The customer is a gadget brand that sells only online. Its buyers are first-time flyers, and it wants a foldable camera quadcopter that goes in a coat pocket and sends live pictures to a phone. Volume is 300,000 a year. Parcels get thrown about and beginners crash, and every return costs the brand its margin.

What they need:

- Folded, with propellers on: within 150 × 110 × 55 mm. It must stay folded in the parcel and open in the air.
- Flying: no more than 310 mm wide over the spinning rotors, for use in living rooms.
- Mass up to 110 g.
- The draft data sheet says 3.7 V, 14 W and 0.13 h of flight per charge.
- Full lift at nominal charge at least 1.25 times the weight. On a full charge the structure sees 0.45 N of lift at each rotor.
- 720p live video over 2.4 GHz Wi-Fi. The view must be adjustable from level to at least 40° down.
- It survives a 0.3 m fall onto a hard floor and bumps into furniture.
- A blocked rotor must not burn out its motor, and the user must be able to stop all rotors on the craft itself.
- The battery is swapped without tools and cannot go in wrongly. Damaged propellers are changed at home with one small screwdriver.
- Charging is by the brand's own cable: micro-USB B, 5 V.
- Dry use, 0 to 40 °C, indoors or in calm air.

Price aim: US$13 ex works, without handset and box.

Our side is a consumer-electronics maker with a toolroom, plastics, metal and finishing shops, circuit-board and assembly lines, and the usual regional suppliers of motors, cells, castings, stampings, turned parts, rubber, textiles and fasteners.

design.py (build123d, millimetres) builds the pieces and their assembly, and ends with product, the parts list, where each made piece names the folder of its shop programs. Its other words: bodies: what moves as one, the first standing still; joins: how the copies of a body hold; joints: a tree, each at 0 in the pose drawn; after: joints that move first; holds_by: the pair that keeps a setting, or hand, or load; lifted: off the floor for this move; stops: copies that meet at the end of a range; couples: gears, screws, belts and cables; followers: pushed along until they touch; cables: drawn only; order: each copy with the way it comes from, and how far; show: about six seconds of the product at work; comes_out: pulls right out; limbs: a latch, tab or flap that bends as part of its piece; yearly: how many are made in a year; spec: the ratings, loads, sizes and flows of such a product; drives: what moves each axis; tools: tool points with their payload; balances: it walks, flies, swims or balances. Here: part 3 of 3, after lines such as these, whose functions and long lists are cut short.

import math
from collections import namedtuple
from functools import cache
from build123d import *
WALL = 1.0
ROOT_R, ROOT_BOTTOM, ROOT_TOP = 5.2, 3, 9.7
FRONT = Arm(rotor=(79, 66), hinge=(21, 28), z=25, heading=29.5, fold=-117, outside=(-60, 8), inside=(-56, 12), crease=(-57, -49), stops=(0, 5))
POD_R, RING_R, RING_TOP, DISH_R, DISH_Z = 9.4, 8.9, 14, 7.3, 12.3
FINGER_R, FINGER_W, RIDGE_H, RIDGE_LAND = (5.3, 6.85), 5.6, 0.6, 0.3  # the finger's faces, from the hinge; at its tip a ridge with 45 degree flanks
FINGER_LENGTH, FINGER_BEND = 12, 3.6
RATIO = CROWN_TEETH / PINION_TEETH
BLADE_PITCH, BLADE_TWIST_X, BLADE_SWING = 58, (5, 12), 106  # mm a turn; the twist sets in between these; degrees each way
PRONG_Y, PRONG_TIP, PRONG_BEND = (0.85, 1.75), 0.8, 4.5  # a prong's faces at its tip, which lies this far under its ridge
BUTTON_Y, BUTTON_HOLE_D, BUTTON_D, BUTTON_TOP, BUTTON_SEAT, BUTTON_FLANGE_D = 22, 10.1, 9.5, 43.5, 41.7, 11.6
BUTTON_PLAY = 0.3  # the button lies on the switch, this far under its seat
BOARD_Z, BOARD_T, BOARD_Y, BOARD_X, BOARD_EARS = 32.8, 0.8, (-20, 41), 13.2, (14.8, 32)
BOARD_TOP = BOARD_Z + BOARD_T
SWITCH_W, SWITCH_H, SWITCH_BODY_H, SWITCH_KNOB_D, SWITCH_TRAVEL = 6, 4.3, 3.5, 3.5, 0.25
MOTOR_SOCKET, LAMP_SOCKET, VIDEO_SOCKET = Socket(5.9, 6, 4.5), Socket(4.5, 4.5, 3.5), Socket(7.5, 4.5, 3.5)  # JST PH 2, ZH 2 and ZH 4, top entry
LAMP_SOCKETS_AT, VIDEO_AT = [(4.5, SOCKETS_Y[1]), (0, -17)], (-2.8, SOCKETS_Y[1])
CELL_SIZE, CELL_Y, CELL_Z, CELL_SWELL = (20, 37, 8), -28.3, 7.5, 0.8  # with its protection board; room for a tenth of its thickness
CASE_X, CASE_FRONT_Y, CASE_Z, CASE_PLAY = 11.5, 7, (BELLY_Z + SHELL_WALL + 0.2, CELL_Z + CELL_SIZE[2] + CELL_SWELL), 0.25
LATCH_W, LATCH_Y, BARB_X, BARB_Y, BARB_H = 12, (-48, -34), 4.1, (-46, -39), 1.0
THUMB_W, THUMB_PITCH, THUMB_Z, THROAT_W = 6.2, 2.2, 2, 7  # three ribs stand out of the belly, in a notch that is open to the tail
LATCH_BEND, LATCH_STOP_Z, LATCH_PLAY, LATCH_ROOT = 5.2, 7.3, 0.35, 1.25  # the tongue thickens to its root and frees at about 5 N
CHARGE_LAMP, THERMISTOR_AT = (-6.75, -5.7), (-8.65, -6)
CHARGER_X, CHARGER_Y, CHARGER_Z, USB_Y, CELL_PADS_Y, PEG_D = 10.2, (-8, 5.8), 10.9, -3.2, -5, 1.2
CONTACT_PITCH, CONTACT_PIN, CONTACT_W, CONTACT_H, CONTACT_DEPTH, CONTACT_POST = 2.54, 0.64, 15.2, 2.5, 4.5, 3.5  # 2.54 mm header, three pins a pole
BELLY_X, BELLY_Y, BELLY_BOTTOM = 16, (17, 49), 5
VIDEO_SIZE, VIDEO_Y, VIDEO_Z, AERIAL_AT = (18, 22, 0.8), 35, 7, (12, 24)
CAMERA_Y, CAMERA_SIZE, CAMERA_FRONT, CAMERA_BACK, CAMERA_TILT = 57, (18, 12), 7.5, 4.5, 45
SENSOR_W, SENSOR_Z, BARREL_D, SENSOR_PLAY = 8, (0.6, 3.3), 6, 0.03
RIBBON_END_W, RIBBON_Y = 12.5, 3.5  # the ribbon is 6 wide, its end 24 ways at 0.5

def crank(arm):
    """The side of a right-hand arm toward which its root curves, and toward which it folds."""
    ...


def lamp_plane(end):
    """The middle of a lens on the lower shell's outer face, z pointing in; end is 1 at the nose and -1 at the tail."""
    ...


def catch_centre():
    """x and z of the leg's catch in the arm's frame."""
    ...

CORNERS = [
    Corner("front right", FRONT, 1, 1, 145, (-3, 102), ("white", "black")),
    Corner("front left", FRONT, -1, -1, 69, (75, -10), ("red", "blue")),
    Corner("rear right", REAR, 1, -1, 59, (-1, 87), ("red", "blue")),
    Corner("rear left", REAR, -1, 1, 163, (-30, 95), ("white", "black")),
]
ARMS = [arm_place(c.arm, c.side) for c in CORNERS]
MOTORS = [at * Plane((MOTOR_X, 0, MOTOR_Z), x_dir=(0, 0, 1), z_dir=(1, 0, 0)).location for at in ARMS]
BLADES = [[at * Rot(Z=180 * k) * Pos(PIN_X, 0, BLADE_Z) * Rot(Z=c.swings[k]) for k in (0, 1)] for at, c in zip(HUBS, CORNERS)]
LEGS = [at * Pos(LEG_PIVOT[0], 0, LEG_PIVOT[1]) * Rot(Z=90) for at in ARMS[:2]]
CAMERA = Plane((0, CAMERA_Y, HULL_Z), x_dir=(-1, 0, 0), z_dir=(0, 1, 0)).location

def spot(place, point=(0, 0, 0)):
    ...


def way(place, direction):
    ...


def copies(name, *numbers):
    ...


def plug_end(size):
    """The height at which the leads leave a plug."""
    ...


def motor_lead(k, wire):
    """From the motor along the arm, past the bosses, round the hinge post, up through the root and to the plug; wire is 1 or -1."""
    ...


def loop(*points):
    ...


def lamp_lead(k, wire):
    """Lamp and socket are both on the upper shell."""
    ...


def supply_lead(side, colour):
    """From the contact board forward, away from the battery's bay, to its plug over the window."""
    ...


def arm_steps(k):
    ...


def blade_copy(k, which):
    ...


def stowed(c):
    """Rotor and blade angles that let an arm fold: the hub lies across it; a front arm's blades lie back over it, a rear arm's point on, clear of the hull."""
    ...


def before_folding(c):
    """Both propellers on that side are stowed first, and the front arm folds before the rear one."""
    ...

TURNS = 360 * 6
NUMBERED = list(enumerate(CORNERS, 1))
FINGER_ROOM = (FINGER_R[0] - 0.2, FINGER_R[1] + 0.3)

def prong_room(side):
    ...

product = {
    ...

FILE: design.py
    "bodies": {
        "frame": ["Upper shell-1"],
        **{f"{c.name} arm": [f"{c.name.capitalize()} arm-1", f"{c.name.capitalize()} cover-1", f"Motor can-{n}", f"Motor pad-{n}", *copies("Bush", n, n + 4), *copies("Cover screw", *range(4 * n - 3, 4 * n + 1)),
                             *([f"Leg pin-{n}"] if c.arm is FRONT else [])] for n, c in NUMBERED},
        **{f"{c.name} motor": [f"Motor shaft-{n}", f"Pinion-{n}"] for n, c in NUMBERED},
        **{f"{c.name} rotor": [f"{name}-{n}" for name in ("Rotor shaft", "Crown gear", "Hub", "Hub cap", "Hub screw")] for n, c in NUMBERED},
        **{f"{c.name} blade {k + 1}": [blade_copy(n - 1, k)] for n, c in NUMBERED for k in (0, 1)},
        **{f"{c.name} leg": [f"Leg-{n}"] for n, c in NUMBERED[:2]},
        "camera": ["Camera front-1", "Camera back-1", "Camera module-1", *copies("Camera screw", 1, 2), *copies("Friction ring", 1, 2)],
        "button": ["Power button-1"],
        "plunger": ["Switch plunger-1"],
        "battery": ["Battery tray-1", "Battery lid-1", "Cell-1", "Charging board-1", "Battery socket-1", "USB socket-1"],
    },
    # A bush is a light press fit and is captive too: its flange lies between its seat and the shaft's gear or collar.
    # The battery's lid is welded ultrasonically; its energy directors are drawn as moulded.
    "joins": [
        *[join for n, c in NUMBERED for join in (
            [f"Bush-{n}", f"{c.name.capitalize()} arm-1", "press"], [f"Bush-{n + 4}", f"{c.name.capitalize()} cover-1", "press"],
            [f"Pinion-{n}", f"Motor shaft-{n}", "press"], [f"Crown gear-{n}", f"Rotor shaft-{n}", "press"], [f"Hub-{n}", f"Rotor shaft-{n}", "press"],
            [f"Motor pad-{n}", f"{c.name.capitalize()} cover-1", "glue"], [f"Motor socket-{n}", "Flight board-1", "solder"], [f"Motor plug-{n}", f"Motor socket-{n}", "press"])],
        *[join for n in (1, 2) for join in ([f"Lamp socket-{n}", "Flight board-1", "solder"], [f"Lamp plug-{n}", f"Lamp socket-{n}", "press"])],
        *[[f"Leg pin-{n}", f"{c.name.capitalize()} cover-1", "press"] for n, c in NUMBERED[:2]],
        ["Supply socket-1", "Flight board-1", "solder"], ["Supply plug-1", "Supply socket-1", "press"],
        ["Video socket-1", "Flight board-1", "solder"], ["Video plug-1", "Video socket-1", "press"], ["Switch body-1", "Flight board-1", "solder"], ["Barometer pad-1", "Flight board-1", "glue"],
        *[[f"{end} {part}-1", f"{shell} shell-1", "glue"] for end in ("Nose", "Tail") for part, shell in (("lamp", "Upper"), ("lens", "Lower"))], ["Video board-1", "Belly cover-1", "glue"],
        ["Cell-1", "Battery tray-1", "glue"], ["Battery socket-1", "Charging board-1", "solder"], ["USB socket-1", "Charging board-1", "solder"], ["Contact header-1", "Contact board-1", "solder"], ["Battery lid-1", "Battery tray-1", "weld"],
    ],
    # A fold holds by its detent at each end (about 20 mN m) and by its ring everywhere (about 20); a knock of 0.6 N on the pod folds the arm and spares it.
    # A leg clicks in at both ends: about 2.5 N at the foot folds it, 1 N unfolds it.
    # A blade is free on its pin: spinning throws it straight, and at rest it lies where it was left.
    "joints": [
        *[joint for n, c in NUMBERED for joint in (
            {"name": f"{c.name} fold", "type": "hinge", "on": "frame", "moves": f"{c.name} arm", "at": [c.side * c.arm.hinge[0], c.arm.hinge[1], c.arm.z + ROOT_TOP], "axis": [0, 0, c.side * crank(c.arm)],
             "range": [0, abs(c.arm.fold)], "after": before_folding(c), "holds_by": [f"Hinge ring-{n}", f"{c.name.capitalize()} cover-1"]},
            {"name": f"{c.name} rotor", "type": "hinge", "on": f"{c.name} arm", "moves": f"{c.name} rotor", "at": spot(ARMS[n - 1], (0, 0, DISH_Z)), "axis": [0, 0, c.spin]},
            {"name": f"{c.name} motor", "type": "hinge", "on": f"{c.name} arm", "moves": f"{c.name} motor", "at": spot(MOTORS[n - 1]), "axis": way(MOTORS[n - 1], (0, 0, c.spin))},
            *[{"name": f"{c.name} blade {k + 1}", "type": "hinge", "on": f"{c.name} rotor", "moves": f"{c.name} blade {k + 1}", "at": spot(BLADES[n - 1][k]), "axis": [0, 0, 1],
               "range": [-BLADE_SWING - c.swings[k], BLADE_SWING - c.swings[k]], "after": {f"{c.name} blade {2 - k}": -c.swings[1 - k]}, "holds_by": "load"} for k in (0, 1)])],
        *[{"name": f"{c.name} leg", "type": "hinge", "on": f"{c.name} arm", "moves": f"{c.name} leg", "at": spot(LEGS[n - 1]), "axis": way(LEGS[n - 1], (1, 0, 0)), "range": [0, 90],
           "holds_by": [f"{c.name.capitalize()} cover-1", f"Leg-{n}"], "lifted": True} for n, c in NUMBERED[:2]],
        {"name": "camera tilt", "type": "hinge", "on": "frame", "moves": "camera", "at": spot(CAMERA), "axis": [-1, 0, 0], "range": [0, CAMERA_TILT], "holds_by": ["Friction ring-1", "Belly cover-1"]},
        {"name": "power button", "type": "slide", "on": "frame", "moves": "button", "at": [0, BUTTON_Y, BUTTON_SEAT], "axis": [0, 0, -1], "range": [-BUTTON_PLAY, SWITCH_TRAVEL]},
        {"name": "switch", "type": "slide", "on": "frame", "moves": "plunger", "at": [0, BUTTON_Y, BOARD_TOP + SWITCH_H], "axis": [0, 0, -1], "range": [0, SWITCH_TRAVEL]},
        {"name": "battery", "type": "slide", "on": "frame", "moves": "battery", "at": [0, CELL_Y, CELL_Z], "axis": [0, -1, 0], "range": [0, 65], "comes_out": True, "after": {"battery latch": LATCH_BEND}},
    ],
    "stops": [
        *[{"joint": f"{c.name} fold", "at": at, "between": [f"{c.name.capitalize()} arm-1", "Upper shell-1" if c.arm is FRONT else "Lower shell-1"]} for c in CORNERS for at in (0, abs(c.arm.fold))],
        *[{"joint": f"{c.name} leg", "at": at, "between": [f"Leg-{n}", f"{c.name.capitalize()} cover-1"]} for n, c in NUMBERED[:2] for at in (0, 90)],
        {"joint": "camera tilt", "at": 0, "between": ["Camera back-1", "Belly cover-1"]},
        {"joint": "camera tilt", "at": CAMERA_TILT, "between": ["Camera back-1", "Lower shell-1"]},
        {"joint": "power button", "at": -BUTTON_PLAY, "between": ["Power button-1", "Upper shell-1"]},
        {"joint": "power button", "at": SWITCH_TRAVEL, "between": ["Power button-1", "Switch plunger-1"]},
        {"joint": "battery", "at": 0, "between": ["Battery socket-1", "Contact header-1"]},
    ],
    "limbs": [
        *[{"name": f"{c.name} detent", "of": "Upper shell-1", "axis": [0, c.side, 0], "range": [0, FINGER_BEND],
           "box": [[min(c.side * (c.arm.hinge[0] - r) for r in FINGER_ROOM), c.arm.hinge[1] - FINGER_W / 2 - 0.3, c.arm.z + ROOT_BOTTOM - 0.1],
                   [max(c.side * (c.arm.hinge[0] - r) for r in FINGER_ROOM), c.arm.hinge[1] + FINGER_W / 2 + 0.3, c.arm.z + ROOT_BOTTOM + FINGER_LENGTH]],
           "at": [c.side * (c.arm.hinge[0] - sum(FINGER_R) / 2), c.arm.hinge[1], c.arm.z + ROOT_BOTTOM + FINGER_LENGTH]} for c in CORNERS],
        *[{"name": f"{c.name} prong {k}", "of": f"{c.name.capitalize()} cover-1", "box": prong_room(s), "range": [0, PRONG_BEND],
           "at": spot(at, (catch_centre()[0], s * sum(PRONG_Y) / 2, prong_room(s)[1][2])), "axis": way(at, (-s, 0, 0))} for c, at in zip(CORNERS[:2], ARMS) for k, s in ((1, 1), (2, -1))],
        {"name": "battery latch", "of": "Battery tray-1", "box": [[-LATCH_W / 2 - 0.3, LATCH_Y[0] - 0.3, THUMB_Z - 0.2], [LATCH_W / 2 + 0.3, LATCH_Y[1], CASE_Z[0] + LATCH_ROOT + 0.2]],
         "at": [0, LATCH_Y[1], CASE_Z[0] + WALL / 2], "axis": [-1, 0, 0], "range": [0, LATCH_BEND]},
    ],
    "followers": [
        *[{"joint": f"{c.name} detent", "between": [f"{c.name} detent", f"{c.name.capitalize()} arm-1"], "toward": -1} for c in CORNERS],
        *[{"joint": f"{c.name} prong {k}", "between": [f"{c.name} prong {k}", f"Leg-{n}"], "toward": -1} for n, c in NUMBERED[:2] for k in (1, 2)],
        {"joint": "switch", "between": ["Switch plunger-1", "Power button-1"], "toward": -1},
    ],
    "couples": [{"follows": f"{c.name} motor", "drive": f"{c.name} rotor", "ratio": RATIO, "between": [f"Pinion-{n}", f"Crown gear-{n}"]} for n, c in NUMBERED],
    # A motor has 0.9 ohm, 0.63 mN m an ampere and 0.08 A of idle current, and drives through 48 : 9 at 90%. Hover: 7040 rpm and 2.2 mN m take 0.81 A at 3.2 V.
    # Full throttle at 3.7 V: 7900 rpm and 2.8 mN m take 1.0 A and lift 1.26 times the weight. Rated is the torque at 1.1 A, peak that at the 2 A to which the duty is ramped.
    "drives": [{"joint": f"{c.name} rotor", "by": [f"Motor can-{n}", f"Motor shaft-{n}"], "rated": 0.003, "peak": 0.0058, "speed": 7900 * 6, "brake": False} for n, c in NUMBERED],
    "tools": [{"on": "Camera module-1", "at": spot(CAMERA, (0, 0, CAMERA_FRONT)), "payload_kg": 0}],

    # Rails. VBAT: the cell, 3.7 V, 3 A in hover, 4.6 A at full throttle and 8.4 A at peak, through the charging board, the battery socket, the contact board,
    #     two 1.5 mm leads and the 9 A supply plug; it returns through a shunt.
    #   VSW: VBAT behind the flight board's power latch, 3.7 V, 0.4 A, for the regulator, the lamps and the video module. +3V0: its regulator, 3 V, 60 mA.
    #   USB: 5 V, 0.3 A into the charger on the charging board, which reads the cell's thermistor by a third lead and charges from 0 to 45 C only.
    # Motors: each between VBAT and its own low-side MOSFET (5.7 A) with a flyback diode, by two leads and a PH plug (2 A lasting).
    #   A blocked one draws up to 4.1 A: the processor sees that at the shunt and cuts all four within 0.1 s.
    # Sensors: the inertial sensor and the barometer sit on the flight board, on I2C; the receiver is on SPI. There are no brakes or encoders.
    # Lamps: a resistor and a ZH plug each. Video module: a four-wire lead (VSW, ground, serial both ways); the camera hangs on its ribbon.
    # Stop: the power button pulls the processor's reset low. Its outputs float, whatever its program was doing, and the gates' pull-downs turn all four motors off.
    #   The latch is let go by the same reset, and is taken up again only after a start from off.
    #   A watchdog chip with its own clock pulls that reset too when the processor has been silent for 0.1 s.
    "cables": [
        *[motor_lead(k, wire) for k in range(4) for wire in (1, -1)],
        *[lamp_lead(k, wire) for k in (0, 1) for wire in (1, -1)],
        *[supply_lead(side, colour) for side, colour in ((-1, "red"), (1, "black"))],
        *[{"d": 1.3, "finish": f"{colour} rubber", "through": [["battery", [x, CELL_Y + CELL_SIZE[1] / 2, CHARGER_Z + BOARD_T + 0.65], [0, 1, 0]], ["battery", [x, CELL_PADS_Y, CHARGER_Z + BOARD_T + 0.65], [0, 1, 0]]]}
          for x, colour in ((-CONTACT_PITCH, "red"), (CONTACT_PITCH, "black"))],
        {"d": 0.5, "finish": "white plastic", "through": [["battery", [THERMISTOR_AT[0], y, CHARGER_Z + BOARD_T + 0.3], [0, 1, 0]] for y in (CELL_Y + CELL_SIZE[1] / 2, THERMISTOR_AT[1])]},
        {"d": 1.1, "finish": "grey plastic", "through": loop(
            ((*VIDEO_AT, plug_end(VIDEO_SOCKET)), (0, 0, -1)), ((1.5, 39.5, 21.5), (1, 0.2, -0.2)), ((7, 35.5, 20.5), (0, -1, -0.1)), ((2, 31, 19.8), (-1, 0, -0.1)),
            ((-3.5, 34, 18.8), (0, 1, -0.3)), ((-0.4, VIDEO_Y + 2, 15), (0.2, 0, -1)), ((0, VIDEO_Y + 2, VIDEO_Z + VIDEO_SIZE[2] + 3), (0, 0, -1)))},
        {"d": 0.3, "finish": "orange plastic", "through": [
            ["camera", spot(CAMERA, (0, RIBBON_Y, SENSOR_Z[0])), [0, -1, 0]], ["camera", spot(CAMERA, (0, RIBBON_Y, -CAMERA_BACK)), [0, -1, 0]],
            *loop(((0, 50.7, 20.3), (0, 0, 1)), ((0, 48.9, 22.3), (0, -1, 0)), ((0, 47.1, 20.3), (0, 0, -1)), ((0, 47.1, 11), (0, 0, -1)), ((0, VIDEO_Y + VIDEO_SIZE[1] / 2 - 1, VIDEO_Z + VIDEO_SIZE[2] + 0.6), (0, -1, 0)))]},
        {"d": 0.7, "finish": "white plastic", "through": [
            ["frame", [VIDEO_SIZE[0] / 2 - 1, AERIAL_AT[1] + 1, VIDEO_Z + VIDEO_SIZE[2] + 0.6], [1, 0, 0]], ["frame", [*AERIAL_AT, BELLY_BOTTOM + WALL / 2], [0, -0.1, -1]], ["frame", [11, 17, 1], [-0.2, -1, 0]],
            ["frame", [4.5, -36, 0.5], [0.1, -1, 0]], ["frame", [13, -49.6, 0.5], [1, -0.8, 0]], ["frame", [27, -54.7, 0.5], [1, -0.15, 0]]]},
    ],
    "order": [
        *[step for k in range(4) for step in arm_steps(k)],
        {"group": "flight board", "steps": [
            {"put": ["Flight board-1"]}, {"put": ["Switch body-1", "Switch plunger-1"], "from": [0, 0, 1], "travel": 6}, {"put": ["Barometer pad-1"], "from": [0, 0, 1], "travel": 6},
            {"put": [*copies("Motor socket", 1, 2, 3, 4), *copies("Lamp socket", 1, 2), "Video socket-1", "Supply socket-1"], "from": [0, 0, -1], "travel": 6}]},
        {"group": "contacts", "steps": [{"put": ["Contact board-1"]}, {"put": ["Contact header-1"], "from": [0, 0, 1], "travel": 5}]},
        {"group": "lower shell", "steps": [
            {"put": ["Lower shell-1"]}, {"put": ["@contacts"], "from": [0, 0, 1], "travel": 25}, {"put": copies("Contact screw", 1, 2), "from": [0, 0, 1], "travel": 25},
            *[{"put": [f"{name} lens-1"], "path": [list(lamp_plane(end).z_dir * 3), [0, 0, 15]]} for name, end in (("Nose", 1), ("Tail", -1))]]},
        {"group": "camera", "steps": [
            {"put": ["Camera front-1"]}, {"put": ["Camera module-1"], "from": [0, -1, 0], "travel": 10}, {"put": ["Camera back-1"], "from": [0, -1, 0], "travel": 8},
            {"put": copies("Camera screw", 1, 2), "from": [0, -1, 0], "travel": 14}, {"put": ["Friction ring-1"], "from": [1, 0, 0], "travel": 6}, {"put": ["Friction ring-2"], "from": [-1, 0, 0], "travel": 6}]},
        {"group": "belly", "steps": [{"put": ["Belly cover-1"]}, {"put": ["Video board-1"], "from": [0, 0, 1], "travel": 12}, {"put": ["@camera"], "from": [0, 0, 1], "travel": 12}]},
        {"group": "charger", "steps": [{"put": ["Charging board-1"]}, {"put": ["Battery socket-1", "USB socket-1"], "from": [0, 0, 1], "travel": 5}]},
        {"group": "battery", "steps": [
            {"put": ["Battery tray-1"]}, {"put": ["Cell-1"], "from": [0, 0, 1], "travel": 12}, {"put": ["@charger"], "from": [0, 0, 1], "travel": 8}, {"put": ["Battery lid-1"], "from": [0, 0, 1], "travel": 6}]},
        {"put": ["Upper shell-1"]},
        {"put": ["Power button-1", "Light guide-1", "Nose lamp-1", "Tail lamp-1"], "from": [0, 0, -1], "travel": 40},
        {"put": ["@flight board"], "from": [0, 0, -1], "travel": 35},
        {"put": copies("Board screw", 1, 2, 3, 4), "from": [0, 0, -1], "travel": 35},
        *[{"put": [f"@{c.name} arm"], "from": [0, 0, -1], "travel": 25} for c in CORNERS],
        {"put": copies("Hinge ring", 1, 2, 3, 4), "from": [0, 0, -1], "travel": 5},
        {"put": [*copies("Motor plug", 1, 2, 3, 4), *copies("Lamp plug", 1, 2)], "from": [0, 0, -1], "travel": 25},
        {"put": ["@lower shell"], "from": [0, 0, -1], "travel": 35},
        {"put": copies("Shell screw", *range(1, 7)), "from": [0, 0, -1], "travel": 30},
        {"put": ["Supply plug-1", "Video plug-1"], "from": [0, 0, -1], "travel": 18},
        {"put": ["@belly"], "from": [0, 0, -1], "travel": 20},
        {"put": copies("Belly screw", 1, 2, 3), "from": [0, 0, -1], "travel": 18},
        {"put": [blade_copy(n, k) for n in range(4) for k in (0, 1)], "from": [0, 0, 1], "travel": 8},
        {"put": copies("Hub cap", 1, 2, 3, 4), "from": [0, 0, 1], "travel": 6},
        {"put": copies("Hub screw", 1, 2, 3, 4), "from": [0, 0, 1], "travel": 8},
        {"put": ["@battery"], "from": [0, -1, 0], "travel": 68},
    ],
    "show": [
        {"move": {"power button": SWITCH_TRAVEL}, "seconds": 0.2},
        {"move": {"power button": 0}, "light": True, "seconds": 0.2},
        {"move": {name: value for c in CORNERS for name, value in ((f"{c.name} rotor", 360), *((f"{c.name} blade {k + 1}", -c.swings[k]) for k in (0, 1)))}, "seconds": 0.8},
        {"move": {**{f"{c.name} rotor": TURNS for c in CORNERS}, "camera tilt": CAMERA_TILT}, "seconds": 2.2, "steady": True},
        {"move": {**{name: value + TURNS * name.endswith("rotor") for c in CORNERS for name, value in stowed(c).items() if not name.endswith("leg")}, "camera tilt": 0}, "seconds": 0.8},
        {"move": {f"{c.name} leg": 90 for c in CORNERS[:2]}, "seconds": 0.4},
        {"move": {f"{c.name} fold": abs(c.arm.fold) for c in CORNERS[:2]}, "seconds": 0.8},
        {"move": {f"{c.name} fold": abs(c.arm.fold) for c in CORNERS[2:]}, "seconds": 0.8},
    ],
    "spec": {"grams": 106, "volts": 3.7, "watts": 14, "run_hours": 0.13,
             "loads": [{"on": f"Hub-{n}", "newtons": 0.45, "way": [0, 0, 1]} for n, _ in NUMBERED]},  # each rotor's full thrust on a fresh cell
}
